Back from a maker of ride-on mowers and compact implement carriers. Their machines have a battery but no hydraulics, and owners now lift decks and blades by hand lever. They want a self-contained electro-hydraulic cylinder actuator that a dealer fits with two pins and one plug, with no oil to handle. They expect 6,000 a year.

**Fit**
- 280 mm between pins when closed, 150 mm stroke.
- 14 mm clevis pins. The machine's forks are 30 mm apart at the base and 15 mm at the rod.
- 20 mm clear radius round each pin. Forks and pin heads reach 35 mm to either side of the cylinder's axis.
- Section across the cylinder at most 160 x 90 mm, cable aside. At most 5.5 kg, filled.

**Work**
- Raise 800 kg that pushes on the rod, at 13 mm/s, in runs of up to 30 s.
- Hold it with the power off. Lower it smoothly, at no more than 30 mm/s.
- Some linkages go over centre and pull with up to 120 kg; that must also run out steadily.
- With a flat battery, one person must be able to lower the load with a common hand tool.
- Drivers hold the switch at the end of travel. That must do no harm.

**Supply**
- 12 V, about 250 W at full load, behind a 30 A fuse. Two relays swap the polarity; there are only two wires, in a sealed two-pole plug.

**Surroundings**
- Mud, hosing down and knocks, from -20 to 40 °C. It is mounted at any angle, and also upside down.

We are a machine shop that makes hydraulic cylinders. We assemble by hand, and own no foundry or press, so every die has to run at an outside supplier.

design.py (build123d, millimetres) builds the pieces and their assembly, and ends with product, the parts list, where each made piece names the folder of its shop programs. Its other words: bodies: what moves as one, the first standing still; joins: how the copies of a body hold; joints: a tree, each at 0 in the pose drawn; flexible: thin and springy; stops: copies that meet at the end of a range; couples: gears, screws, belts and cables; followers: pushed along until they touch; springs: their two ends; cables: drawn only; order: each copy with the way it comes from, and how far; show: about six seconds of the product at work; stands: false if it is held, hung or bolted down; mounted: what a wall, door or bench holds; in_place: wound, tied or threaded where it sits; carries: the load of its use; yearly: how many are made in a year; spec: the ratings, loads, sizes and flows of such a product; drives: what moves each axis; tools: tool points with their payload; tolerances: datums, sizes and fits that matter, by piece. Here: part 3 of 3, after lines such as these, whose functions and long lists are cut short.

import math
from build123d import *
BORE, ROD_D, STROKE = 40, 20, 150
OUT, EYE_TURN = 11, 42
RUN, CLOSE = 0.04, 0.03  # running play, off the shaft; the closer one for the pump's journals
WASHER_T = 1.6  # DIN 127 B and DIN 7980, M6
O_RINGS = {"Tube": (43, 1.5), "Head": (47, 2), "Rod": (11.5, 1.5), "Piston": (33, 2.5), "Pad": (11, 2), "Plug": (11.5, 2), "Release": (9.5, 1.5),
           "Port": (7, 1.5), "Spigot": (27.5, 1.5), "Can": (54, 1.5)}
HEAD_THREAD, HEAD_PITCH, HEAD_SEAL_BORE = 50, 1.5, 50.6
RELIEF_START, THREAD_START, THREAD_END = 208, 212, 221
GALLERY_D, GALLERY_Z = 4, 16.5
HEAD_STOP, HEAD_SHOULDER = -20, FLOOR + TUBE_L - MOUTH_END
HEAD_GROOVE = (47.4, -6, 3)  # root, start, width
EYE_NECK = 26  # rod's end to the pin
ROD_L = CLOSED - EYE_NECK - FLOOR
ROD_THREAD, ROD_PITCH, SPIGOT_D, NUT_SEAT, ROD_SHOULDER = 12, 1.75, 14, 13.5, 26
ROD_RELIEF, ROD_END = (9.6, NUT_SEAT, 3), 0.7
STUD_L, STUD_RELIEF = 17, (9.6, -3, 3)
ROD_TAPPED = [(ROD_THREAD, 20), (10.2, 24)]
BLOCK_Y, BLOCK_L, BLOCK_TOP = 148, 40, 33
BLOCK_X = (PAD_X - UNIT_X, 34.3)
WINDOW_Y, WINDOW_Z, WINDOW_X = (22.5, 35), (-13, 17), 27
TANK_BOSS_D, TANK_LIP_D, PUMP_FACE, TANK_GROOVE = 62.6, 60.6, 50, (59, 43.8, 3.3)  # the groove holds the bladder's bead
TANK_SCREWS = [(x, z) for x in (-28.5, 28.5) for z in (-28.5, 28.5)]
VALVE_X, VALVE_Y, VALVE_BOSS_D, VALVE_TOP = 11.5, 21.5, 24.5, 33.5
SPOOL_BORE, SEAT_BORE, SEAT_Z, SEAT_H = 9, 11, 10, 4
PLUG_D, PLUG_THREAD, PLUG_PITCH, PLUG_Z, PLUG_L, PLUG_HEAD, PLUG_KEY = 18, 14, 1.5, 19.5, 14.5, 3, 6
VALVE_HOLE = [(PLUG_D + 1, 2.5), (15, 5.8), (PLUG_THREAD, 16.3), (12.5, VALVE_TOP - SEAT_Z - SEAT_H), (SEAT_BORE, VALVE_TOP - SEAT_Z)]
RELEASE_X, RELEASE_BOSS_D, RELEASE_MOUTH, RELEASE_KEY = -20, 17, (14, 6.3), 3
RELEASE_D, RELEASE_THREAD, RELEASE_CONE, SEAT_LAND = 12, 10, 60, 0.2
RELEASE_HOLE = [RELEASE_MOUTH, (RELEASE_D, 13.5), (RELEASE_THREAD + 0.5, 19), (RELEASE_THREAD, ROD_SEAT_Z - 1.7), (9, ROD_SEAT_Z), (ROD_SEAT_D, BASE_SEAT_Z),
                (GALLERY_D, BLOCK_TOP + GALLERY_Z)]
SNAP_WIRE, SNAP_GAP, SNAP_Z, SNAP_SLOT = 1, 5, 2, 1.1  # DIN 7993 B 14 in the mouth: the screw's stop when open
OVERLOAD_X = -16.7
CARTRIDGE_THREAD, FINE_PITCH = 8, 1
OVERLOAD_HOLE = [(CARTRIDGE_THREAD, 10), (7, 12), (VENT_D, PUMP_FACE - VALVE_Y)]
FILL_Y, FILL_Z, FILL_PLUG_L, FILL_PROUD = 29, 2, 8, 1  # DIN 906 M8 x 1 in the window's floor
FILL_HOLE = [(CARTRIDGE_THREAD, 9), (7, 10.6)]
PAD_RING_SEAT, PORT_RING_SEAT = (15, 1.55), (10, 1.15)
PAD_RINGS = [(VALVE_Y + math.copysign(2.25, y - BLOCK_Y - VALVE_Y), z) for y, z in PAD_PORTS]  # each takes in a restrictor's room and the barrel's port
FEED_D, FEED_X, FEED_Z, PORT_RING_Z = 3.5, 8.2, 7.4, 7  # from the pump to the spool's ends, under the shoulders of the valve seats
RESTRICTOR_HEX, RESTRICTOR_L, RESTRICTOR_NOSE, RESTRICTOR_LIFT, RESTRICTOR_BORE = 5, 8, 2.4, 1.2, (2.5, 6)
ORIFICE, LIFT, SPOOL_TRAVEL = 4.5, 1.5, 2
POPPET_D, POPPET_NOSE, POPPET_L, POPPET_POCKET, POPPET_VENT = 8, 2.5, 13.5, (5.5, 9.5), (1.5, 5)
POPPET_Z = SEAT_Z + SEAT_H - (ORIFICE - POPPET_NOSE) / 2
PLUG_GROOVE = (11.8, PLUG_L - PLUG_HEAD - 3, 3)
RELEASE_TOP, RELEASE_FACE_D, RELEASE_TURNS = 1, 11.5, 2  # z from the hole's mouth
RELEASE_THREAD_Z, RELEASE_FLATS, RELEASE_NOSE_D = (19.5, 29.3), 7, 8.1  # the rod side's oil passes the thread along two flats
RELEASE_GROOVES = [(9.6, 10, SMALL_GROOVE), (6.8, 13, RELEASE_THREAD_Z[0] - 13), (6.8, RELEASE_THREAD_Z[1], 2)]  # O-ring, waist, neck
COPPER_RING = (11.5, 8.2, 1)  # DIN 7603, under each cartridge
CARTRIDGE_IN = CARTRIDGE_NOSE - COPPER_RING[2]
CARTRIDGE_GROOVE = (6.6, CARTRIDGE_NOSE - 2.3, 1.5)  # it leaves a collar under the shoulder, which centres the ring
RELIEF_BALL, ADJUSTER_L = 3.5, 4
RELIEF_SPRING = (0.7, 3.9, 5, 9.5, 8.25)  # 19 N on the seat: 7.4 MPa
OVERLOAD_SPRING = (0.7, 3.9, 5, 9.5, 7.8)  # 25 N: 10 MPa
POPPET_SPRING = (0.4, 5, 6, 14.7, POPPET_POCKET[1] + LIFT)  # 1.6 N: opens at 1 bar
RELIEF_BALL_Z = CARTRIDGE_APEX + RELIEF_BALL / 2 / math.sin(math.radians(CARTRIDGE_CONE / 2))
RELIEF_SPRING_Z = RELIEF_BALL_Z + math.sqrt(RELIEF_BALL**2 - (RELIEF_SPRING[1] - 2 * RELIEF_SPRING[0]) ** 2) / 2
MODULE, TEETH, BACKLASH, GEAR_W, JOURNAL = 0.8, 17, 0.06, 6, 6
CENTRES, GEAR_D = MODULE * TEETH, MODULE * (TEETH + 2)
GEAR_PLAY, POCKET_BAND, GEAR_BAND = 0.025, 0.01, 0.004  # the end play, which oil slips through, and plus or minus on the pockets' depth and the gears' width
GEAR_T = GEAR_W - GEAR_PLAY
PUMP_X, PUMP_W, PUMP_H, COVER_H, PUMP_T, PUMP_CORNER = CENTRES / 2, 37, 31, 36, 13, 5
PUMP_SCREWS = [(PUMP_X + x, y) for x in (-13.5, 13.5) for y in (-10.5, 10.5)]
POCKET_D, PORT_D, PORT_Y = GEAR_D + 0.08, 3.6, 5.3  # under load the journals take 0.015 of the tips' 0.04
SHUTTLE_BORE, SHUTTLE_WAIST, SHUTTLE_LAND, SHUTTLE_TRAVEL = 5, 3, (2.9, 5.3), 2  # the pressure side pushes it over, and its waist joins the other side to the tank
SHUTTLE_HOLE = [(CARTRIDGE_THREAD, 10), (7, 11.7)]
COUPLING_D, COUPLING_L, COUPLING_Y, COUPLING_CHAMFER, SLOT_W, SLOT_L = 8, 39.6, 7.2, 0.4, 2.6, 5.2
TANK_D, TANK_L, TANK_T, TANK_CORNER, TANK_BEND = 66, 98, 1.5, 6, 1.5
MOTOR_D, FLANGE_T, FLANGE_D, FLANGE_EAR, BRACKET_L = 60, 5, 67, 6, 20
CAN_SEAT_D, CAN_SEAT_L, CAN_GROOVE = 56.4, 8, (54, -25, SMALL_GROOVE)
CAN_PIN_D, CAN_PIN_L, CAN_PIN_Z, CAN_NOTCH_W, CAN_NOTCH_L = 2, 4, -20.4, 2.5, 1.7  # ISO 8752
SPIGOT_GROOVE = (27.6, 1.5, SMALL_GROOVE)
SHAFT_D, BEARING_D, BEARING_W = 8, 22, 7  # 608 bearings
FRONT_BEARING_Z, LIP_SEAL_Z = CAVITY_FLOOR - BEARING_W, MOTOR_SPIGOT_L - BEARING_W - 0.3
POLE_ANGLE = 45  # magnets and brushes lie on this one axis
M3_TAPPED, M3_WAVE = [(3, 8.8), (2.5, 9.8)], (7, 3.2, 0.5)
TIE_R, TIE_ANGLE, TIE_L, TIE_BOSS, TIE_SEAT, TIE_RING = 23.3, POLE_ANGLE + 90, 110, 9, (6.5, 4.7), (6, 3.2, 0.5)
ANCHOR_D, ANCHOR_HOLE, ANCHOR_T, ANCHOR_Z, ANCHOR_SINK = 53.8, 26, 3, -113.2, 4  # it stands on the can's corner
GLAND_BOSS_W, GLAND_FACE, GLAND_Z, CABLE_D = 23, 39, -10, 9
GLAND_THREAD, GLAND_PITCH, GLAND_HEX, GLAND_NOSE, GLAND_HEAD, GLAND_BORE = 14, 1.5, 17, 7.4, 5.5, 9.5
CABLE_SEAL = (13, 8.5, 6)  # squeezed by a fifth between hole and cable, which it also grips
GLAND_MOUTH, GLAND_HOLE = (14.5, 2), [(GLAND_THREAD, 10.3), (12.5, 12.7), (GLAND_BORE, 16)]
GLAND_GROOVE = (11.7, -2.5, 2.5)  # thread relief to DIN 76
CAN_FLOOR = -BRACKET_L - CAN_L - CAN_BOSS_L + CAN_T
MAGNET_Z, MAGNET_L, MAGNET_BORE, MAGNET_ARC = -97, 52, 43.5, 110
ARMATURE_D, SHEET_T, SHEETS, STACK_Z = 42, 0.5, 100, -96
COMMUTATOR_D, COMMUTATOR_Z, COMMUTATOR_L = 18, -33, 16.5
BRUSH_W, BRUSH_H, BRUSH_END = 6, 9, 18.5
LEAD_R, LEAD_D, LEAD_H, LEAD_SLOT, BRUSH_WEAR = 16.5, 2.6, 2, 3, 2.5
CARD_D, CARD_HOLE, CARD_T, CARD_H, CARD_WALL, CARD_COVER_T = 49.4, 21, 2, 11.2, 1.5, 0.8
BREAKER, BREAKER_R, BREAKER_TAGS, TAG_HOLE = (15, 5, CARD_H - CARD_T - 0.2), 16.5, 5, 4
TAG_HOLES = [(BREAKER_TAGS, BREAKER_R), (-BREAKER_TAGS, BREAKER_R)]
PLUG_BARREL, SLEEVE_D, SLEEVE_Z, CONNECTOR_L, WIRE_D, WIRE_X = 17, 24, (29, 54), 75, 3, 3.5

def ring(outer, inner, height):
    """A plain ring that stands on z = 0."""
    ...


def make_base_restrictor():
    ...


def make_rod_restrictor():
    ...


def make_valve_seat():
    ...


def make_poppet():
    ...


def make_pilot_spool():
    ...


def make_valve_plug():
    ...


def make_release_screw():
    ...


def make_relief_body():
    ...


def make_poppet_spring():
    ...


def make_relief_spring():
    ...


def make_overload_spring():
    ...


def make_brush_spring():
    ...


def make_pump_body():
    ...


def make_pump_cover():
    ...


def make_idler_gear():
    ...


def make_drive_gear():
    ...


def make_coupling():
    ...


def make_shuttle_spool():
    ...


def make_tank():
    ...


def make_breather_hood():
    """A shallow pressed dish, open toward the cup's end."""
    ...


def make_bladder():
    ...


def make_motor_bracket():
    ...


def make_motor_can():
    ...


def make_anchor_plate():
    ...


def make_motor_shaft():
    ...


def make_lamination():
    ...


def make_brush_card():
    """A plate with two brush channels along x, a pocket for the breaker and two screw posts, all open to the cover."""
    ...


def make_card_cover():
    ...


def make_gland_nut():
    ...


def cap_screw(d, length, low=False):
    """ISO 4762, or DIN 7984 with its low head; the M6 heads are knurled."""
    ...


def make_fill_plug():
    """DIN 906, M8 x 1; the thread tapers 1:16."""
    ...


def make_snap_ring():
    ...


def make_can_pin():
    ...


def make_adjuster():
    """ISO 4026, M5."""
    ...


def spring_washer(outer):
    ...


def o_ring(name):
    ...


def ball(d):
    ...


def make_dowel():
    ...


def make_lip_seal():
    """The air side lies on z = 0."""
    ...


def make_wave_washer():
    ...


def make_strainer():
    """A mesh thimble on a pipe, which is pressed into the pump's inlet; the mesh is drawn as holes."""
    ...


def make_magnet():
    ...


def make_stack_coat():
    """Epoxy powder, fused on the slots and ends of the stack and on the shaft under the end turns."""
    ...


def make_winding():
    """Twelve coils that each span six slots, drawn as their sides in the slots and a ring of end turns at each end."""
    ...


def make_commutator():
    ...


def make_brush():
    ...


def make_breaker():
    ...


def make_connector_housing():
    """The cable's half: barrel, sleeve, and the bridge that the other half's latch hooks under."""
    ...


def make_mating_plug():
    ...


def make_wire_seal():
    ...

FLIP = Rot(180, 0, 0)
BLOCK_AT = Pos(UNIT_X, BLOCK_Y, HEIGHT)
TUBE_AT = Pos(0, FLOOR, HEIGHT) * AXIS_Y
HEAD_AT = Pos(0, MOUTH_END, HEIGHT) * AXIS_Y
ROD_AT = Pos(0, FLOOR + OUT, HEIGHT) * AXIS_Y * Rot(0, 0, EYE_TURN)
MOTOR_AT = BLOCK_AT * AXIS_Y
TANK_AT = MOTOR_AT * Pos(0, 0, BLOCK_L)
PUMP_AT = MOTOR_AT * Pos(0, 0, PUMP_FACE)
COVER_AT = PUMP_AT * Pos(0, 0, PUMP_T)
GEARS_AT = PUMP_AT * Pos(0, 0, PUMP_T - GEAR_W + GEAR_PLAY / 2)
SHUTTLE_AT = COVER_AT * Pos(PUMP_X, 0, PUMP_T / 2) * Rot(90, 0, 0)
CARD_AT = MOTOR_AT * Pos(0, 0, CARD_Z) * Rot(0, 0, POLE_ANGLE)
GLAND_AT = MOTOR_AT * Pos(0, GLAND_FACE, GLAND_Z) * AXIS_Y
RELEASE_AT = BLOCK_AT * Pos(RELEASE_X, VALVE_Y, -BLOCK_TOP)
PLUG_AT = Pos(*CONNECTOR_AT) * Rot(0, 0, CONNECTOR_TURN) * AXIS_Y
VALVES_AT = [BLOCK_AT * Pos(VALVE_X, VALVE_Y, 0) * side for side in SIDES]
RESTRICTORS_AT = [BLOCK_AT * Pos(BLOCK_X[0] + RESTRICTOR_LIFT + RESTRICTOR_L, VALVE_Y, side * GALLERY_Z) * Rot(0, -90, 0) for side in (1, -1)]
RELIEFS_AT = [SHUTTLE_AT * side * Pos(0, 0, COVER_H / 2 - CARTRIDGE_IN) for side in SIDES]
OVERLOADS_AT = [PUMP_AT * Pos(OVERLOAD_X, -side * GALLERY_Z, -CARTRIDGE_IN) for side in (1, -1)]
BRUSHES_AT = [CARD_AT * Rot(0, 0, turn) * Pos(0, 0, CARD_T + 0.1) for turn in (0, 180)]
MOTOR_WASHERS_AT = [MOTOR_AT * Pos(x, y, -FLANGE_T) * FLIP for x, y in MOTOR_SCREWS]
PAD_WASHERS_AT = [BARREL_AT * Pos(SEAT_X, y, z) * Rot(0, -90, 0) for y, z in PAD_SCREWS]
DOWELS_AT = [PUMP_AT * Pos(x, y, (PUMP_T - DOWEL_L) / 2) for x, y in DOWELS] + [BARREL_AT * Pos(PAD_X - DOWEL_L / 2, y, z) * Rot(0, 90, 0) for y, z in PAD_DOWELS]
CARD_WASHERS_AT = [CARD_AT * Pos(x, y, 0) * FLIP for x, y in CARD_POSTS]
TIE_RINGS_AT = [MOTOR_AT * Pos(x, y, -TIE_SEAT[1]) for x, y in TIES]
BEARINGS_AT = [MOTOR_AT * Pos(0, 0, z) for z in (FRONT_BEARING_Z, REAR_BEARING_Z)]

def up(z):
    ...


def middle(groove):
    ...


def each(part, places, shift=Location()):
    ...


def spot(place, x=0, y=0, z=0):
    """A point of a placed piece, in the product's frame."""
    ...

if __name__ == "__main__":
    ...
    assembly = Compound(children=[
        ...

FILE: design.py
        *each(o_ring("Pad"), [BLOCK_AT * Pos(BLOCK_X[0] + PAD_RING_SEAT[1] / 2, y, z) * Rot(0, 90, 0) for y, z in PAD_RINGS]),  # Pad O-ring
        *each(spring_washer(11.8), MOTOR_WASHERS_AT),  # Spring washer
        *each(spring_washer(9.9), PAD_WASHERS_AT),  # Pad washer
        *each(cap_screw(6, 14, low=True), PAD_WASHERS_AT, up(WASHER_T)),  # Pad screw
        RESTRICTORS_AT[0] * make_base_restrictor(),  # Base restrictor-1
        RESTRICTORS_AT[1] * make_rod_restrictor(),  # Rod restrictor-1

        VALVES_AT[0] * make_pilot_spool(),  # Pilot spool-1
        *each(make_valve_seat(), VALVES_AT, up(SEAT_Z)),  # Valve seat
        *each(make_poppet(), VALVES_AT, up(POPPET_Z)),  # Poppet
        *each(make_poppet_spring(), VALVES_AT, up(POPPET_Z + POPPET_L - POPPET_POCKET[1])),  # Poppet spring
        *each(make_valve_plug(), VALVES_AT, up(PLUG_Z)),  # Valve plug
        *each(o_ring("Plug"), VALVES_AT, up(PLUG_Z) * middle(PLUG_GROOVE)),  # Plug O-ring
        RELEASE_AT * make_release_screw(),  # Release screw-1
        RELEASE_AT * middle(RELEASE_GROOVES[0]) * o_ring("Release"),  # Release O-ring-1
        RELEASE_AT * up(SNAP_Z) * make_snap_ring(),  # Snap ring-1
        BLOCK_AT * Pos(WINDOW_X + FILL_PROUD, FILL_Y, FILL_Z) * Rot(0, 90, 0) * make_fill_plug(),  # Fill plug-1
        *each(make_relief_body(), RELIEFS_AT + OVERLOADS_AT),  # Relief body
        *each(ring(*COPPER_RING), RELIEFS_AT + OVERLOADS_AT, up(CARTRIDGE_IN)),  # Copper ring
        *each(ball(RELIEF_BALL), RELIEFS_AT + OVERLOADS_AT, up(RELIEF_BALL_Z)),  # Relief ball
        *each(make_relief_spring(), RELIEFS_AT, up(RELIEF_SPRING_Z)),  # Relief spring
        *each(make_overload_spring(), OVERLOADS_AT, up(RELIEF_SPRING_Z)),  # Overload spring
        *each(make_adjuster(), [p * up(RELIEF_SPRING[4]) for p in RELIEFS_AT] + [p * up(OVERLOAD_SPRING[4]) for p in OVERLOADS_AT], up(RELIEF_SPRING_Z + ADJUSTER_L)),  # Adjuster
        *each(o_ring("Port"), [PUMP_AT * Pos(PUMP_X, side * PORT_RING_Z, -PORT_RING_SEAT[1] / 2) for side in (1, -1)]),  # Port O-ring
        PUMP_AT * make_pump_body(),  # Pump body-1
        *each(make_dowel(), DOWELS_AT),  # Dowel
        GEARS_AT * make_drive_gear(),  # Drive gear-1
        GEARS_AT * Pos(CENTRES, 0, 0) * make_idler_gear(),  # Idler gear-1
        COVER_AT * make_pump_cover(),  # Pump cover-1
        SHUTTLE_AT * make_shuttle_spool(),  # Shuttle spool-1
        COVER_AT * Pos(PUMP_X, 0, PUMP_T) * make_strainer(),  # Strainer-1
        *each(cap_screw(5, 35), [COVER_AT * Pos(x, y, PUMP_T) for x, y in PUMP_SCREWS]),  # Pump screw
        MOTOR_AT * up(COUPLING_Y) * make_coupling(),  # Coupling-1
        TANK_AT * make_bladder(),  # Bladder-1
        TANK_AT * make_tank(),  # Tank-1
        TANK_AT * up(TANK_L) * make_breather_hood(),  # Breather hood-1
        *each(cap_screw(6, 10), [TANK_AT * Pos(x, y, TANK_T) for x, y in TANK_SCREWS]),  # Tank screw
        MOTOR_AT * make_motor_bracket(),  # Motor bracket-1
        MOTOR_AT * middle(SPIGOT_GROOVE) * o_ring("Spigot"),  # Spigot O-ring-1
        MOTOR_AT * middle(CAN_GROOVE) * o_ring("Can"),  # Can O-ring-1
        MOTOR_AT * up(LIP_SEAL_Z) * make_lip_seal(),  # Shaft seal-1
        *each(cap_screw(6, 16), MOTOR_WASHERS_AT, up(WASHER_T)),  # Motor screw
        *each(ring(BEARING_D, 12.8, BEARING_W), BEARINGS_AT),  # Bearing outer ring
        *each(ring(12.5, SHAFT_D, BEARING_W), BEARINGS_AT),  # Bearing inner ring
        MOTOR_AT * Pos(-MOTOR_D / 2, 0, CAN_PIN_Z) * Rot(0, 90, 0) * make_can_pin(),  # Can pin-1
        MOTOR_AT * make_motor_can(),  # Motor can-1
        MOTOR_AT * up(ANCHOR_Z) * make_anchor_plate(),  # Anchor plate-1
        *each(ring(*TIE_RING), TIE_RINGS_AT),  # Tie bolt ring
        *each(cap_screw(3, TIE_L), TIE_RINGS_AT, up(TIE_RING[2])),  # Tie bolt
        MOTOR_AT * up(CAN_FLOOR) * make_wave_washer(),  # Wave washer-1
        *each(make_magnet(), [MOTOR_AT * Rot(0, 0, POLE_ANGLE + turn) for turn in (0, 180)], up(MAGNET_Z)),  # Magnet
        MOTOR_AT * make_motor_shaft(),  # Motor shaft-1
        *each(make_lamination(), [MOTOR_AT * up(STACK_Z + k * SHEET_T) for k in range(SHEETS)]),  # Lamination
        MOTOR_AT * up(STACK_Z) * make_stack_coat(),  # Stack coat-1
        MOTOR_AT * up(STACK_Z) * make_winding(),  # Winding-1
        MOTOR_AT * up(COMMUTATOR_Z) * make_commutator(),  # Commutator-1
        CARD_AT * make_brush_card(),  # Brush card-1
        CARD_AT * up(CARD_H) * make_card_cover(),  # Card cover-1
        *each(make_brush(), BRUSHES_AT),  # Brush
        *each(make_brush_spring(), BRUSHES_AT, Pos(BRUSH_END, 0, BRUSH_H / 2) * Rot(0, 90, 0)),  # Brush spring
        CARD_AT * Pos(0, BREAKER_R, CARD_T) * make_breaker(),  # Breaker-1
        *each(ring(*M3_WAVE), CARD_WASHERS_AT),  # Card washer
        *each(cap_screw(3, 20), CARD_WASHERS_AT, up(M3_WAVE[2])),  # Card screw
        GLAND_AT * up(-GLAND_HOLE[1][1]) * ring(*CABLE_SEAL),  # Cable seal-1
        GLAND_AT * make_gland_nut(),  # Gland nut-1
        PLUG_AT * make_connector_housing(),  # Connector housing-1
        PLUG_AT * make_mating_plug(),  # Mating plug-1
        *each(make_wire_seal(), [PLUG_AT, PLUG_AT * up(CONNECTOR_L) * FLIP]),  # Wire seal
    ])

# ================================================================ product
def made(name, material, finish, *threads):
    return {name: {"folder": name.lower().replace(" ", "_"), "material": material, "finish": finish, **({"threads": list(threads)} if threads else {})}}


def male(d, pitch, start, end):
    """An outside thread along z."""
    return {"male": True, "d": d, "pitch": pitch, "from": [0, 0, start], "to": [0, 0, end]}


def female(d, pitch, mouth, way, start, end):
    """An inside thread, between two depths of a hole."""
    return {"male": False, "d": d, "pitch": pitch, "from": list(Vector(mouth) + Vector(way) * start), "to": list(Vector(mouth) + Vector(way) * end)}


def copies(name, count, first=1):
    return [f"{name}-{k}" for k in range(first, first + count)]


def put(names, way, travel):
    return {"put": [names] if isinstance(names, str) else names, "from": list(way), "travel": travel}


def cable(d, finish, points, start=None, end=None):
    """A cable on the frame through points; it heads from each point's neighbour to the next, but for its ends."""
    ways = [Vector(points[min(k + 1, len(points) - 1)]) - Vector(points[max(k - 1, 0)]) for k in range(len(points))]
    ways[0], ways[-1] = Vector(start or ways[0]), Vector(end or ways[-1])
    return {"d": d, "finish": finish, "through": [["frame", list(p), [round(v, 3) for v in w.normalized()]] for p, w in zip(points, ways)]}


def valve_slide(name, place, z, lift):
    way = (place * Pos(0, 0, 1)).position - place.position
    return {"name": name, "type": "slide", "on": "frame", "moves": name, "at": spot(place, z=z), "axis": [round(v) for v in way], "range": lift, "holds_by": "load"}


def spring(copy, body, place, start, length):
    return {"copy": copy, "from": [body, spot(place, z=start)], "to": ["frame", spot(place, z=start + length)]}


PLUS_Y, MINUS_Y, UP, DOWN, RIGHT, LEFT = (0, 1, 0), (0, -1, 0), (0, 0, 1), (0, 0, -1), (1, 0, 0), (-1, 0, 0)
LAMINATIONS = copies("Lamination", SHEETS)
CARTRIDGES = ["extend relief", "retract relief", "base overload", "rod overload"]
CARTRIDGE_SPRINGS = copies("Relief spring", 2) + copies("Overload spring", 2)
CARTRIDGE_WAYS = [UP, DOWN, PLUS_Y, PLUS_Y]
CONNECTOR = "sealed two-pole connector, 6.3 mm blades, 12 V 30 A, mated pair"
RELIEF_BAR, FULL_FLOW_BAR, OVERLOAD_BAR = 74, 78, 100  # the relief valve starts to open, and passes all the oil
BACK_BAR = 4  # of these, the rod side's restrictor takes so many at full speed
PUSH, STALL = (round(0.95 * bar / 10 * math.pi / 4 * BORE**2, -2) for bar in (RELIEF_BAR - BACK_BAR, FULL_FLOW_BAR))  # less the seals' drag
MOTOR_RPM, SPEED = 3100, 13  # under full load; 4000 and 21 mm/s with none
SHEATH_END = (191, 133.5, SLEEVE_D / 2 - 2)
BASE_CHAMBER, ROD_CHAMBER = spot(TUBE_AT, 15, 0, 8), spot(TUBE_AT, 15, 0, 100)
LEAD_ENDS = [spot(place, LEAD_R, 0, BRUSH_H + LEAD_H) for place in BRUSHES_AT]
TAG_ENDS = [spot(CARD_AT, x, y, CARD_H + 1.8) for x, y in TAG_HOLES]
RESTRICTORS = ["base restrictor", "rod restrictor"]

product = {
    "name": "Electro-hydraulic cylinder actuator, 12 V, 40/20 x 150",
    "yearly": 6000,
    "pieces": {
        **made("Barrel", "aluminium A356", "black paint", female(HEAD_THREAD, HEAD_PITCH, (0, 0, 0), PLUS_Y, THREAD_END, THREAD_START)),
        **made("Cylinder tube", "structural steel S355", "steel"),
        **made("Head", "aluminium 6061-T6", "black paint", male(HEAD_THREAD, HEAD_PITCH, HEAD_SHOULDER, HEAD_GROOVE[1])),
        **made("Seal washer", "free-cutting steel 11SMnPb30", "steel"),
        **made("Rod", "steel C45", "chrome", male(ROD_THREAD, ROD_PITCH, ROD_END, ROD_RELIEF[1]), female(ROD_THREAD, ROD_PITCH, (0, 0, ROD_L), DOWN, 0, ROD_TAPPED[0][1])),
        **made("Rod eye", "steel C45", "black paint", male(ROD_THREAD, ROD_PITCH, -STUD_L, STUD_RELIEF[1])),
        **made("Piston", "free-cutting steel 11SMnPb30", "steel"),
        **made("Valve block", "aluminium A356", "#46484c paint",
               *[female(PLUG_THREAD, PLUG_PITCH, (VALVE_X, VALVE_Y, side * VALVE_TOP), (0, 0, -side), VALVE_HOLE[1][1], VALVE_HOLE[2][1]) for side in (1, -1)],
               *[female(CARTRIDGE_THREAD, FINE_PITCH, (OVERLOAD_X, PUMP_FACE, side * GALLERY_Z), MINUS_Y, 0, OVERLOAD_HOLE[0][1]) for side in (1, -1)],
               female(CARTRIDGE_THREAD, FINE_PITCH, (WINDOW_X, FILL_Y, FILL_Z), LEFT, 0, FILL_HOLE[0][1]),
               female(RELEASE_THREAD, FINE_PITCH, (RELEASE_X, VALVE_Y, -BLOCK_TOP), UP, RELEASE_HOLE[2][1], RELEASE_HOLE[3][1])),
        **made("Base restrictor", "free-cutting steel 11SMnPb30", "steel"),
        **made("Rod restrictor", "free-cutting steel 11SMnPb30", "steel"),
        **made("Valve seat", "steel C45", "steel"),
        **made("Poppet", "case-hardening steel 16MnCr5", "steel"),
        **made("Pilot spool", "case-hardening steel 16MnCr5", "steel"),
        **made("Valve plug", "free-cutting steel 11SMnPb30", "zinc steel", male(PLUG_THREAD, PLUG_PITCH, 0, PLUG_GROOVE[1])),
        **made("Release screw", "free-cutting steel 11SMnPb30", "zinc steel", male(RELEASE_THREAD, FINE_PITCH, *RELEASE_THREAD_Z[::-1])),
        **made("Relief body", "free-cutting steel 11SMnPb30", "steel", male(CARTRIDGE_THREAD, FINE_PITCH, 0, CARTRIDGE_GROOVE[1])),
        **made("Poppet spring", "spring steel", "steel"),
        **made("Relief spring", "spring steel", "steel"),
        **made("Overload spring", "spring steel", "steel"),
        **made("Pump body", "sintered steel", "steel"),
        **made("Pump cover", "sintered steel", "steel",
               *[female(CARTRIDGE_THREAD, FINE_PITCH, (PUMP_X, side * COVER_H / 2, PUMP_T / 2), (0, -side, 0), 0, SHUTTLE_HOLE[0][1]) for side in (1, -1)]),
        **made("Drive gear", "case-hardening steel 16MnCr5", "steel"),
        **made("Idler gear", "case-hardening steel 16MnCr5", "steel"),
        **made("Coupling", "alloy steel 42CrMo4", "steel"),
        **made("Shuttle spool", "case-hardening steel 16MnCr5", "steel"),
        **made("Tank", "steel DC01", "black paint"),
        **made("Breather hood", "steel DC01", "black paint"),
        **made("Bladder", "rubber NBR", "black rubber"),
        **made("Motor bracket", "aluminium A380", "aluminium", female(GLAND_THREAD, GLAND_PITCH, (0, GLAND_FACE, GLAND_Z), MINUS_Y, GLAND_MOUTH[1], GLAND_HOLE[0][1])),
        **made("Motor can", "steel DC01", "black paint"),
        **made("Anchor plate", "mild steel S235", "steel"),
        **made("Motor shaft", "steel C45", "steel"),
        **made("Lamination", "electrical steel M400-50A", "steel"),
        **made("Brush card", "PA6-GF30 V0", "black plastic"),
        **made("Card cover", "PET", "white plastic"),
        **made("Brush spring", "spring steel", "steel"),
        **made("Gland nut", "aluminium 6061-T6", "aluminium", male(GLAND_THREAD, GLAND_PITCH, -GLAND_NOSE, GLAND_GROOVE[1])),
        **{f"{name} O-ring": {"bought": f"ORING {bore}x{cord}", "material": "rubber NBR", "finish": "black rubber"} for name, (bore, cord) in O_RINGS.items()},
        "Rod bush": {"bought": "wrapped composite bush 20 x 23 x 15", "material": "mild steel strip with sintered bronze and PTFE lining", "finish": "tin-plated steel", "grams": 11.4},
        "Rod seal": {"bought": "hydraulic rod seal 20 x 28 x 5, polyurethane u-cup, 400 bar", "material": "TPU", "finish": "blue", "grams": 1.45},
        "Wiper": {"bought": "rod wiper seal 20 x 32 x 6, steel cased, nbr", "material": "rubber NBR", "finish": "black rubber", "grams": 6},
        "Circlip": {"bought": "bore circlip DIN 472 32 x 1.2, groove 33.7 x 1.3", "material": "spring steel", "finish": "blackened spring steel", "grams": 2.3, "flexible": True},
        "Wear ring": {"bought": "split piston guide ring 40 x 36 x 4.8", "material": "PTFE", "finish": "brown plastic", "grams": 2.5, "flexible": True},
        "Piston seal": {"bought": "piston glide ring seal 40 x 37 x 3, TPU, for an O-ring energiser", "material": "TPU", "finish": "blue", "grams": 0.7},
        "Piston nut": {"bought": "ISO4032 M12"},  # with thread locker, as are rod eye, head, gland nut, tie bolts, tank screws and pump screws
        "Spring washer": {"bought": "spring lock washer M6, DIN 127 B, 6.1 x 11.8 x 1.6", "material": "zinc steel", "finish": "zinc steel", "grams": 0.86},
        "Pad washer": {"bought": "spring lock washer M6 for cap screws, DIN 7980, 6.1 x 9.9 x 1.6", "material": "zinc steel", "finish": "zinc steel", "grams": 0.58},
        "Pad screw": {"bought": "low head socket cap screw DIN 7984 M6 x 14, 8.8", "material": "bolt steel 23MnB4", "finish": "zinc steel", "grams": 4.8, "threads": [male(6, 1, -14, 0)]},
        "Fill plug": {"bought": "taper screw plug DIN906 M8x1, steel, hexagon socket 4", "material": "mild steel S235", "finish": "blackened steel", "grams": 2.5,
                      "threads": [{**male(CARTRIDGE_THREAD, FINE_PITCH, 0, -FILL_PLUG_L), "taper": "1:16"}]},
        "Snap ring": {"bought": "round wire snap ring DIN 7993 B14, in a bore 14, wire 1", "material": "spring steel", "finish": "blackened spring steel", "grams": 0.24, "flexible": True},
        "Can pin": {"bought": "slotted spring pin ISO 8752 2 x 4", "material": "spring steel", "finish": "blackened spring steel", "grams": 0.06, "flexible": True},
        "Motor screw": {"bought": "ISO4762 M6x16", "finish": "zinc steel"},
        "Tank screw": {"bought": "ISO4762 M6x10", "finish": "zinc steel"},
        "Pump screw": {"bought": "ISO4762 M5x35"},
        "Card screw": {"bought": "ISO4762 M3x20"},
        "Card washer": {"bought": "DIN137 M3"},
        "Tie bolt": {"bought": f"motor through bolt M3 x {TIE_L}, socket head, 8.8", "material": "bolt steel 23MnB4", "finish": "zinc steel", "grams": 6.5, "threads": [male(3, 0.5, -TIE_L, 18 - TIE_L)]},
        "Tie bolt ring": {"bought": "flat sealing ring 3.2 x 6 x 0.5, copper, for M3", "material": "copper", "finish": "copper", "grams": 0.09},
        "Copper ring": {"bought": "flat sealing ring DIN 7603 8 x 11.5 x 1, copper, for M8", "material": "copper", "finish": "copper", "grams": 0.47},
        "Adjuster": {"bought": "ISO4026 M5x4"},  # with a locking patch; set on the rig
        "Relief ball": {"bought": f"BALL {RELIEF_BALL}"},
        "Dowel": {"bought": "hardened dowel pin 3 m6 x 20, steel, ISO 8734", "material": "hardened steel, 60 HRC", "finish": "ground steel", "grams": 1.11},
        "Strainer": {"bought": "suction strainer 10 x 8 on a 6 mm pipe, 100 mesh", "material": "stainless steel 304", "finish": "steel", "grams": 2},
        "Shaft seal": {"bought": "rotary shaft seal 7 x 22 x 7, pressure type for 5 bar, fkm", "material": "rubber FKM", "finish": "black rubber", "grams": 5.1},
        "Bearing outer ring": {"bought": "BEARING 608"},
        "Bearing inner ring": {"bought": "BEARING 608"},
        "Wave washer": {"bought": "wave spring washer for bearing 608, 21.6 x 17.8 x 0.3, 30 N", "material": "spring steel", "finish": "bright steel", "grams": 0.28, "flexible": True},
        # a grade of high coercivity, which a start in the cold doesn't weaken
        "Magnet": {"bought": "ferrite arc magnet Y28H-2, 54 x 43.5 x 52, 110 degrees", "material": "ferrite", "finish": "dark grey", "grams": 62},
        "Stack coat": {"bought": "epoxy resin for insulating armatures, class F", "material": "resin", "finish": "blue plastic", "grams": 7},
        "Winding": {"bought": "enamelled copper wire 1.0, class F, wound for 12 V 250 W", "material": "copper", "finish": "copper", "grams": 170},  # 12 coils of 10 turns
        "Commutator": {"bought": "hook commutator 18 x 10 x 21.5, 12 bars, with a tapered nose", "material": "copper", "finish": "copper", "grams": 18},
        "Brush": {"bought": "copper-graphite brush 6 x 9 x 10 with lead, 25 A", "material": "sintered copper graphite", "finish": "dark grey", "grams": 2.2},
        # it holds 15 A; left on the relief valve at 22 A it opens within a minute, and at 85 A in 3 s
        "Breaker": {"bought": "self-resetting bimetal motor protector, thermal breaker 12 V 15 A, opens at 120 C", "material": "steel", "finish": "zinc steel", "grams": 3},
        "Cable seal": {"bought": "cable gland sealing insert 8.5 x 13 x 6, nbr", "material": "rubber NBR", "finish": "black rubber", "grams": 0.4},
        "Connector housing": {"bought": CONNECTOR, "material": "PA6", "finish": "#d6d8bf plastic", "grams": 10},
        "Mating plug": {"bought": CONNECTOR, "material": "PA6", "finish": "#d6d8bf plastic", "grams": 7},
        "Wire seal": {"bought": CONNECTOR, "material": "rubber NBR", "finish": "black rubber", "grams": 1.3},
    },
    "tolerances": {
        "Pump body": {"datums": [[PUMP_X, PUMP_H / 2 - 1, PUMP_T], [-JOURNAL / 2, 0, 1]], "features": [{"at": [0, JOURNAL / 2 + 1, PUMP_T - GEAR_W], "place": POCKET_BAND}]},
        **{gear: {"datums": [[0, JOURNAL / 2 + 1, 0], [(JOURNAL - CLOSE) / 2, 0, -1]], "features": [{"at": [0, JOURNAL / 2 + 1, GEAR_T], "place": GEAR_BAND}]}
           for gear in ("Drive gear", "Idler gear")},
    },
    "bodies": {
        "frame": ["Barrel-1"],
        "rod": ["Rod-1", "Rod eye-1", "Rod O-ring-1", "Piston-1", "Wear ring-1", "Piston O-ring-1", "Piston seal-1", "Piston nut-1"],
        # coupling and drive gear are loose on their tangs, and are listed with the armature that turns them
        "rotor": ["Motor shaft-1", *LAMINATIONS, "Stack coat-1", "Winding-1", "Commutator-1", *copies("Bearing inner ring", 2), "Coupling-1", "Drive gear-1"],
        "idler": ["Idler gear-1"],
        "spool": ["Pilot spool-1"],
        "base check": ["Poppet-1"],
        "rod check": ["Poppet-2"],
        "shuttle": ["Shuttle spool-1"],
        "release": ["Release screw-1", "Release O-ring-1"],
        **{name: [f"{name.capitalize()}-1"] for name in RESTRICTORS},
        **{name: [f"Relief ball-{k + 1}"] for k, name in enumerate(CARTRIDGES)},
    },
    "joins": [
        ["Rod bush-1", "Head-1", "press"], ["Wiper-1", "Head-1", "press"],
        *[[seat, "Valve block-1", "press"] for seat in copies("Valve seat", 2)],
        ["Strainer-1", "Pump cover-1", "press"],
        ["Shaft seal-1", "Motor bracket-1", "press"], ["Bearing outer ring-1", "Motor bracket-1", "press"], ["Can pin-1", "Motor bracket-1", "press"],
        ["Stack coat-1", LAMINATIONS[0], "glue"],
        ["Winding-1", "Commutator-1", "solder"],  # the wires are hot-fused under the hooks
        ["Anchor plate-1", "Motor can-1", "weld"],  # four laser stitches round its rim
        ["Breather hood-1", "Tank-1", "weld"],  # a laser stitch at each foot, before painting
        *[[magnet, "Motor can-1", "glue"] for magnet in copies("Magnet", 2)],
        *[[piece, "Motor shaft-1", "press"] for piece in [*LAMINATIONS, "Commutator-1", *copies("Bearing inner ring", 2)]],
    ],
    "joints": [
        # the rod can also be turned all round by hand, to line up its eye; only its driven stroke is listed
        {"name": "stroke", "type": "slide", "on": "frame", "moves": "rod", "at": spot(HEAD_AT), "axis": PLUS_Y, "range": [-OUT, STROKE - OUT]},
        {"name": "motor", "type": "hinge", "on": "frame", "moves": "rotor", "at": spot(MOTOR_AT), "axis": PLUS_Y},
        {"name": "idler", "type": "hinge", "on": "frame", "moves": "idler", "at": spot(GEARS_AT, CENTRES), "axis": PLUS_Y},
        valve_slide("spool", VALVES_AT[0], 0, [-SPOOL_TRAVEL, SPOOL_TRAVEL]),
        valve_slide("base check", VALVES_AT[0], POPPET_Z, [0, LIFT]),
        valve_slide("rod check", VALVES_AT[1], POPPET_Z, [0, LIFT]),
        *[valve_slide(name, place, RELIEF_BALL_Z, [0, 0.6]) for name, place in zip(CARTRIDGES, RELIEFS_AT + OVERLOADS_AT)],
        valve_slide("shuttle", SHUTTLE_AT, 0, [-SHUTTLE_TRAVEL, SHUTTLE_TRAVEL]),
        *[valve_slide(name, place, 0, [0, RESTRICTOR_LIFT]) for name, place in zip(RESTRICTORS, RESTRICTORS_AT)],
        {"name": "release", "type": "screw", "on": "frame", "moves": "release", "at": spot(RELEASE_AT), "axis": DOWN, "pitch": FINE_PITCH, "range": [0, 360 * RELEASE_TURNS]},
    ],
    "stops": [
        {"joint": "stroke", "at": -OUT, "between": ["Piston-1", "Barrel-1"]},
        {"joint": "stroke", "at": STROKE - OUT, "between": ["Piston-1", "Head-1"]},
        {"joint": "shuttle", "at": SHUTTLE_TRAVEL, "between": ["Shuttle spool-1", "Relief body-1"]},
        {"joint": "shuttle", "at": -SHUTTLE_TRAVEL, "between": ["Shuttle spool-1", "Relief body-2"]},
        {"joint": "release", "at": 0, "between": ["Release screw-1", "Valve block-1"]},
        {"joint": "release", "at": 360 * RELEASE_TURNS, "between": ["Release screw-1", "Snap ring-1"]},
        *[{"joint": name, "at": at, "between": [f"{name.capitalize()}-1", stop]} for name in RESTRICTORS for at, stop in ((0, "Valve block-1"), (RESTRICTOR_LIFT, "Barrel-1"))],
    ],
    "couples": [{"follows": "idler", "drive": "motor", "ratio": -1, "between": ["Idler gear-1", "Drive gear-1"]}],
    "followers": [
        {"joint": "base check", "between": ["Poppet-1", "Pilot spool-1"], "toward": -1},
        {"joint": "rod check", "between": ["Poppet-2", "Pilot spool-1"], "toward": -1},
    ],
    "springs": [
        *[spring(f"Poppet spring-{k + 1}", body, VALVES_AT[k], POPPET_Z + POPPET_L - POPPET_POCKET[1], POPPET_SPRING[4]) for k, body in enumerate(("base check", "rod check"))],
        *[spring(copy, body, place, RELIEF_SPRING_Z, size[4])
          for copy, body, place, size in zip(CARTRIDGE_SPRINGS, CARTRIDGES, RELIEFS_AT + OVERLOADS_AT, [RELIEF_SPRING] * 2 + [OVERLOAD_SPRING] * 2)],
    ],
    # the stroke is driven by the motor through the oil, 0.33 mm a turn; its rating is the push, and the pull is three quarters of it
    "drives": [
        {"joint": "stroke", "by": ["Cylinder tube-1", "Piston-1"], "rated": PUSH, "peak": STALL, "speed": SPEED, "brake": True},  # the poppets hold the load
        {"joint": "motor", "by": ["Magnet-1", "Winding-1"], "rated": 0.55, "peak": 2.1, "speed": 6 * MOTOR_RPM},  # 0.026 N m an ampere; rated for 30 s
    ],
    "tools": [{"on": "Rod eye-1", "at": spot(ROD_AT, z=ROD_L + EYE_NECK), "payload_kg": 800}],  # pushed along the rod
    # Supply: one rail, 12 V DC from the host's battery through its 30 A fuse and two changeover relays, which are also the stop; 22 A at relief, 85 A for an instant at the start.
    # Motor: white core (2 mm2) to one brush; black core to the thermal breaker, and on to the other brush. There is no board, sensor or electric brake.
    # Oil: VG 32. The finished unit, rod in and release open, is drawn empty through the filler and takes a metered charge, which leaves the bladder 15 cm3 short of full.
    # With the rod out the bladder has folded in by 47 cm3 more. It works any way up.
    "cables": [
        cable(CABLE_D, "black rubber", [spot(GLAND_AT, z=-13), spot(GLAND_AT, z=GLAND_HEAD), (76.5, 123, 5.5), (82, 103, 4.6), (96, 90.5, 4.6), (118, 76.5, 4.6), (142, 61.5, 4.6),
                                        (168, 52.5, 4.6), (192, 60.5, 4.6), (202.5, 88, 5), (198, 112, 7.5), SHEATH_END], DOWN),
        *[cable(WIRE_D, colour, [(SHEATH_END[0] + side * 1.5, SHEATH_END[1] + side * 0.5, SHEATH_END[2]), spot(PLUG_AT, side * WIRE_X), spot(PLUG_AT, side * WIRE_X, z=8)])
          for side, colour in ((1, "white plastic"), (-1, "black plastic"))],
        *[cable(WIRE_D, colour, [spot(PLUG_AT, side * WIRE_X, z=CONNECTOR_L - 8), spot(PLUG_AT, side * WIRE_X, z=CONNECTOR_L), spot(PLUG_AT, side * 1.6 + 1, z=CONNECTOR_L + 10)])
          for side, colour in ((1, "#c98a9a plastic"), (-1, "#d8c030 plastic"))],
        cable(7.5, "grey plastic", [spot(PLUG_AT, 1, z=CONNECTOR_L + 8), (148.7, 236, 11), (152, 254, 9), (157.5, 277, 7)]),  # taped stub of the host's harness
        cable(LEAD_D, "white plastic", [spot(MOTOR_AT, 1.6, 25, GLAND_Z), spot(MOTOR_AT, 6, 18, GLAND_Z - 0.5), LEAD_ENDS[0]], UP, MINUS_Y),
        cable(LEAD_D, "black plastic", [spot(MOTOR_AT, -1.6, 25, GLAND_Z), spot(MOTOR_AT, -4.5, 19, GLAND_Z - 0.5), TAG_ENDS[0]], UP, MINUS_Y),
        cable(LEAD_D, "black plastic", [TAG_ENDS[1], spot(MOTOR_AT, -14.5, -2, GLAND_Z - 3), LEAD_ENDS[1]], PLUS_Y, MINUS_Y),
    ],
    "order": [
        {"put": ["Barrel-1"]},
        {"group": "tube", "steps": [{"put": ["Cylinder tube-1"]}, put("Tube O-ring-1", PLUS_Y, 50)]},
        put("@tube", PLUS_Y, 200),
        {"group": "head", "steps": [
            {"put": ["Head-1"]}, put("Rod bush-1", PLUS_Y, 40), put("Rod seal-1", PLUS_Y, 25), put("Seal washer-1", PLUS_Y, 20), put("Circlip-1", PLUS_Y, 15), put("Wiper-1", PLUS_Y, 12),
            put("Head O-ring-1", MINUS_Y, 25)]},
        {"group": "piston", "steps": [{"put": ["Piston-1"]}, put("Piston O-ring-1", PLUS_Y, 15), put("Piston seal-1", PLUS_Y, 15), put("Wear ring-1", MINUS_Y, 12)]},
        {"group": "rod", "steps": [
            {"put": ["Rod-1"]}, put("Rod eye-1", PLUS_Y, 25), put("@head", MINUS_Y, 215), put("Rod O-ring-1", MINUS_Y, 25), put("@piston", MINUS_Y, 30), put("Piston nut-1", MINUS_Y, 20)]},
        put("@rod", PLUS_Y, 200),
        *[{"group": f"plug {k}", "steps": [{"put": [f"Valve plug-{k}"]}, put(f"Plug O-ring-{k}", way, 12)]} for k, way in ((1, DOWN), (2, UP))],
        {"group": "release", "steps": [{"put": ["Release screw-1"]}, put("Release O-ring-1", UP, 30)]},
        *[{"group": name, "steps": [{"put": [f"Relief body-{k + 1}"]}, put(f"Relief ball-{k + 1}", way, 20), put(copy, way, 20), put(f"Adjuster-{k + 1}", way, 10),
                                   put(f"Copper ring-{k + 1}", [-v for v in way], 12)]}
          for k, (name, copy, way) in enumerate(zip(CARTRIDGES, CARTRIDGE_SPRINGS, CARTRIDGE_WAYS))],
        {"group": "pump cover", "steps": [
            {"put": ["Pump cover-1"]}, put("@retract relief", DOWN, 12), put("Shuttle spool-1", UP, 28), put("@extend relief", UP, 12), put("Strainer-1", PLUS_Y, 8)]},
        {"group": "stack", "steps": [{"put": LAMINATIONS[:1]}, *[put(sheet, PLUS_Y, 2) for sheet in LAMINATIONS[1:]]]},  # the die stacks them as it blanks
        # the commutator's press has a finger in one slot and one in a bar's gap, which sets the two in line
        {"group": "armature", "steps": [
            {"put": ["Motor shaft-1"]}, put("@stack", MINUS_Y, 85), {"put": ["Stack coat-1"], "in_place": "poured"}, put("Commutator-1", PLUS_Y, 50), {"put": ["Winding-1"], "in_place": "wound"},
            put(["Bearing inner ring-2", "Bearing outer ring-2"], MINUS_Y, 12)]},
        {"group": "brush gear", "steps": [
            {"put": ["Brush card-1"]}, put([*copies("Brush", 2), "Breaker-1"], PLUS_Y, 15), put(copies("Brush spring", 2), PLUS_Y, 15), put("Card cover-1", PLUS_Y, 10)]},
        {"group": "can", "steps": [{"put": ["Motor can-1"]}, put("Anchor plate-1", PLUS_Y, 100), put(copies("Magnet", 2), PLUS_Y, 90), put("Wave washer-1", PLUS_Y, 110)]},
        {"group": "cup", "steps": [{"put": ["Tank-1"]}, put("Breather hood-1", PLUS_Y, 15)]},

        # a sleeve through the empty seal seat backs the front bearing's inner ring while the armature is pressed in; the seal follows, over a thimble on the tang
        {"group": "motor", "steps": [
            {"put": ["Motor bracket-1"]}, put("Can pin-1", LEFT, 8), put(["Bearing inner ring-1", "Bearing outer ring-1"], MINUS_Y, 30), put("Cable seal-1", DOWN, 15), put("Gland nut-1", DOWN, 10),
            put("@brush gear", MINUS_Y, 20), put(copies("Card washer", 2), MINUS_Y, 10), put(copies("Card screw", 2), MINUS_Y, 25), put("@armature", MINUS_Y, 50), put("Shaft seal-1", PLUS_Y, 18),
            put("Can O-ring-1", MINUS_Y, 110), put("@can", MINUS_Y, 110), put(copies("Tie bolt ring", 2), PLUS_Y, 10), put(copies("Tie bolt", 2), PLUS_Y, TIE_L + 10),
            put("Spigot O-ring-1", PLUS_Y, 15)]},
        {"group": "power unit", "steps": [
            {"put": ["Valve block-1"]}, put("Valve seat-2", DOWN, 30), put("Pilot spool-1", UP, 50), put("Valve seat-1", UP, 30),
            *[put(name, way, 30) for k, way in ((1, UP), (2, DOWN)) for name in (f"Poppet-{k}", f"Poppet spring-{k}", f"@plug {k}")],
            put("@release", DOWN, 45), put("Snap ring-1", DOWN, 6), put("@base overload", PLUS_Y, 12), put("@rod overload", PLUS_Y, 12),
            put([*copies("Port O-ring", 2), *copies("Dowel", 2)], PLUS_Y, 25), put("Pump body-1", PLUS_Y, 25), put("Drive gear-1", PLUS_Y, 30), put("Idler gear-1", PLUS_Y, 30), put("@pump cover", PLUS_Y, 20),
            put(copies("Pump screw", 4), PLUS_Y, 40), put("Coupling-1", MINUS_Y, 50), put("@motor", MINUS_Y, 20), put(copies("Spring washer", 4), MINUS_Y, 20), put(copies("Motor screw", 4), MINUS_Y, 20),
            put("Bladder-1", PLUS_Y, 50), put("@cup", PLUS_Y, 100), put(copies("Tank screw", 4), PLUS_Y, 15),
            put(["Base restrictor-1", "Rod restrictor-1"], LEFT, 12), put([*copies("Pad O-ring", 2), *copies("Dowel", 2, 3)], LEFT, 12)]},
        put("@power unit", RIGHT, 30),
        *[{"group": f"pad screw {k}", "steps": [{"put": [f"Pad screw-{k}"]}, put(f"Pad washer-{k}", RIGHT, 18)]} for k in (1, 2)],
        *[{"put": [f"@pad screw {k}"], "path": [[-11.5, 0, 0], [-1, 0, 0.9 * side], [0, 0, 15 * side]]} for k, side in ((1, 1), (2, -1))],
        put("Fill plug-1", RIGHT, 18),  # once the oil is in
        put(["Connector housing-1", "Mating plug-1", *copies("Wire seal", 2)], UP, 30),
    ],
    "show": [
        {"move": {"spool": -SPOOL_TRAVEL, "shuttle": -SHUTTLE_TRAVEL, "base restrictor": RESTRICTOR_LIFT, "motor": 90}, "seconds": 0.3},
        {"move": {"stroke": STROKE - OUT, "motor": 3600}, "seconds": 2.6, "steady": True},
        {"move": {"spool": SPOOL_TRAVEL, "shuttle": SHUTTLE_TRAVEL, "base restrictor": 0, "rod restrictor": RESTRICTOR_LIFT}, "seconds": 0.4},
        {"move": {"stroke": -OUT, "motor": 720}, "seconds": 2.2, "steady": True},
        {"move": {"spool": 0, "shuttle": 0, "rod restrictor": 0}, "seconds": 0.3},
    ],
    "carries": [{"on": ["Rod eye-1"], "newtons": STALL, "way": MINUS_Y}],
    "stands": False,
    "mounted": ["Barrel-1"],
    "spec": {
        "grams": 4400,  # without oil; an estimate, from 4 to 5 kg filled
        "volts": 12, "watts": 250,
        "loads": [{"in": "Cylinder tube-1", "bar": OVERLOAD_BAR}, {"in": "Barrel-1", "bar": OVERLOAD_BAR}],
        "flows": [
            # the spool opens each chamber's way back to the pump; the same way feeds it, once the oil has lifted the poppet
            *[{"of": "oil", "bar": RELIEF_BAR, "in": chamber, "out": spot(PUMP_AT, PUMP_X, -side * PORT_Y, 3), "open": {"spool": side * SPOOL_TRAVEL}, "shut": {"spool": 0}}
              for side, chamber in ((1, BASE_CHAMBER), (-1, ROD_CHAMBER))],
            *[{"of": "oil", "bar": RELIEF_BAR, "in": chamber, "out": spot(TANK_AT, z=TANK_L - 20), "open": {"release": 360 * RELEASE_TURNS}, "shut": {"release": 0}}
              for chamber in (BASE_CHAMBER, ROD_CHAMBER)],
        ],
    },
}
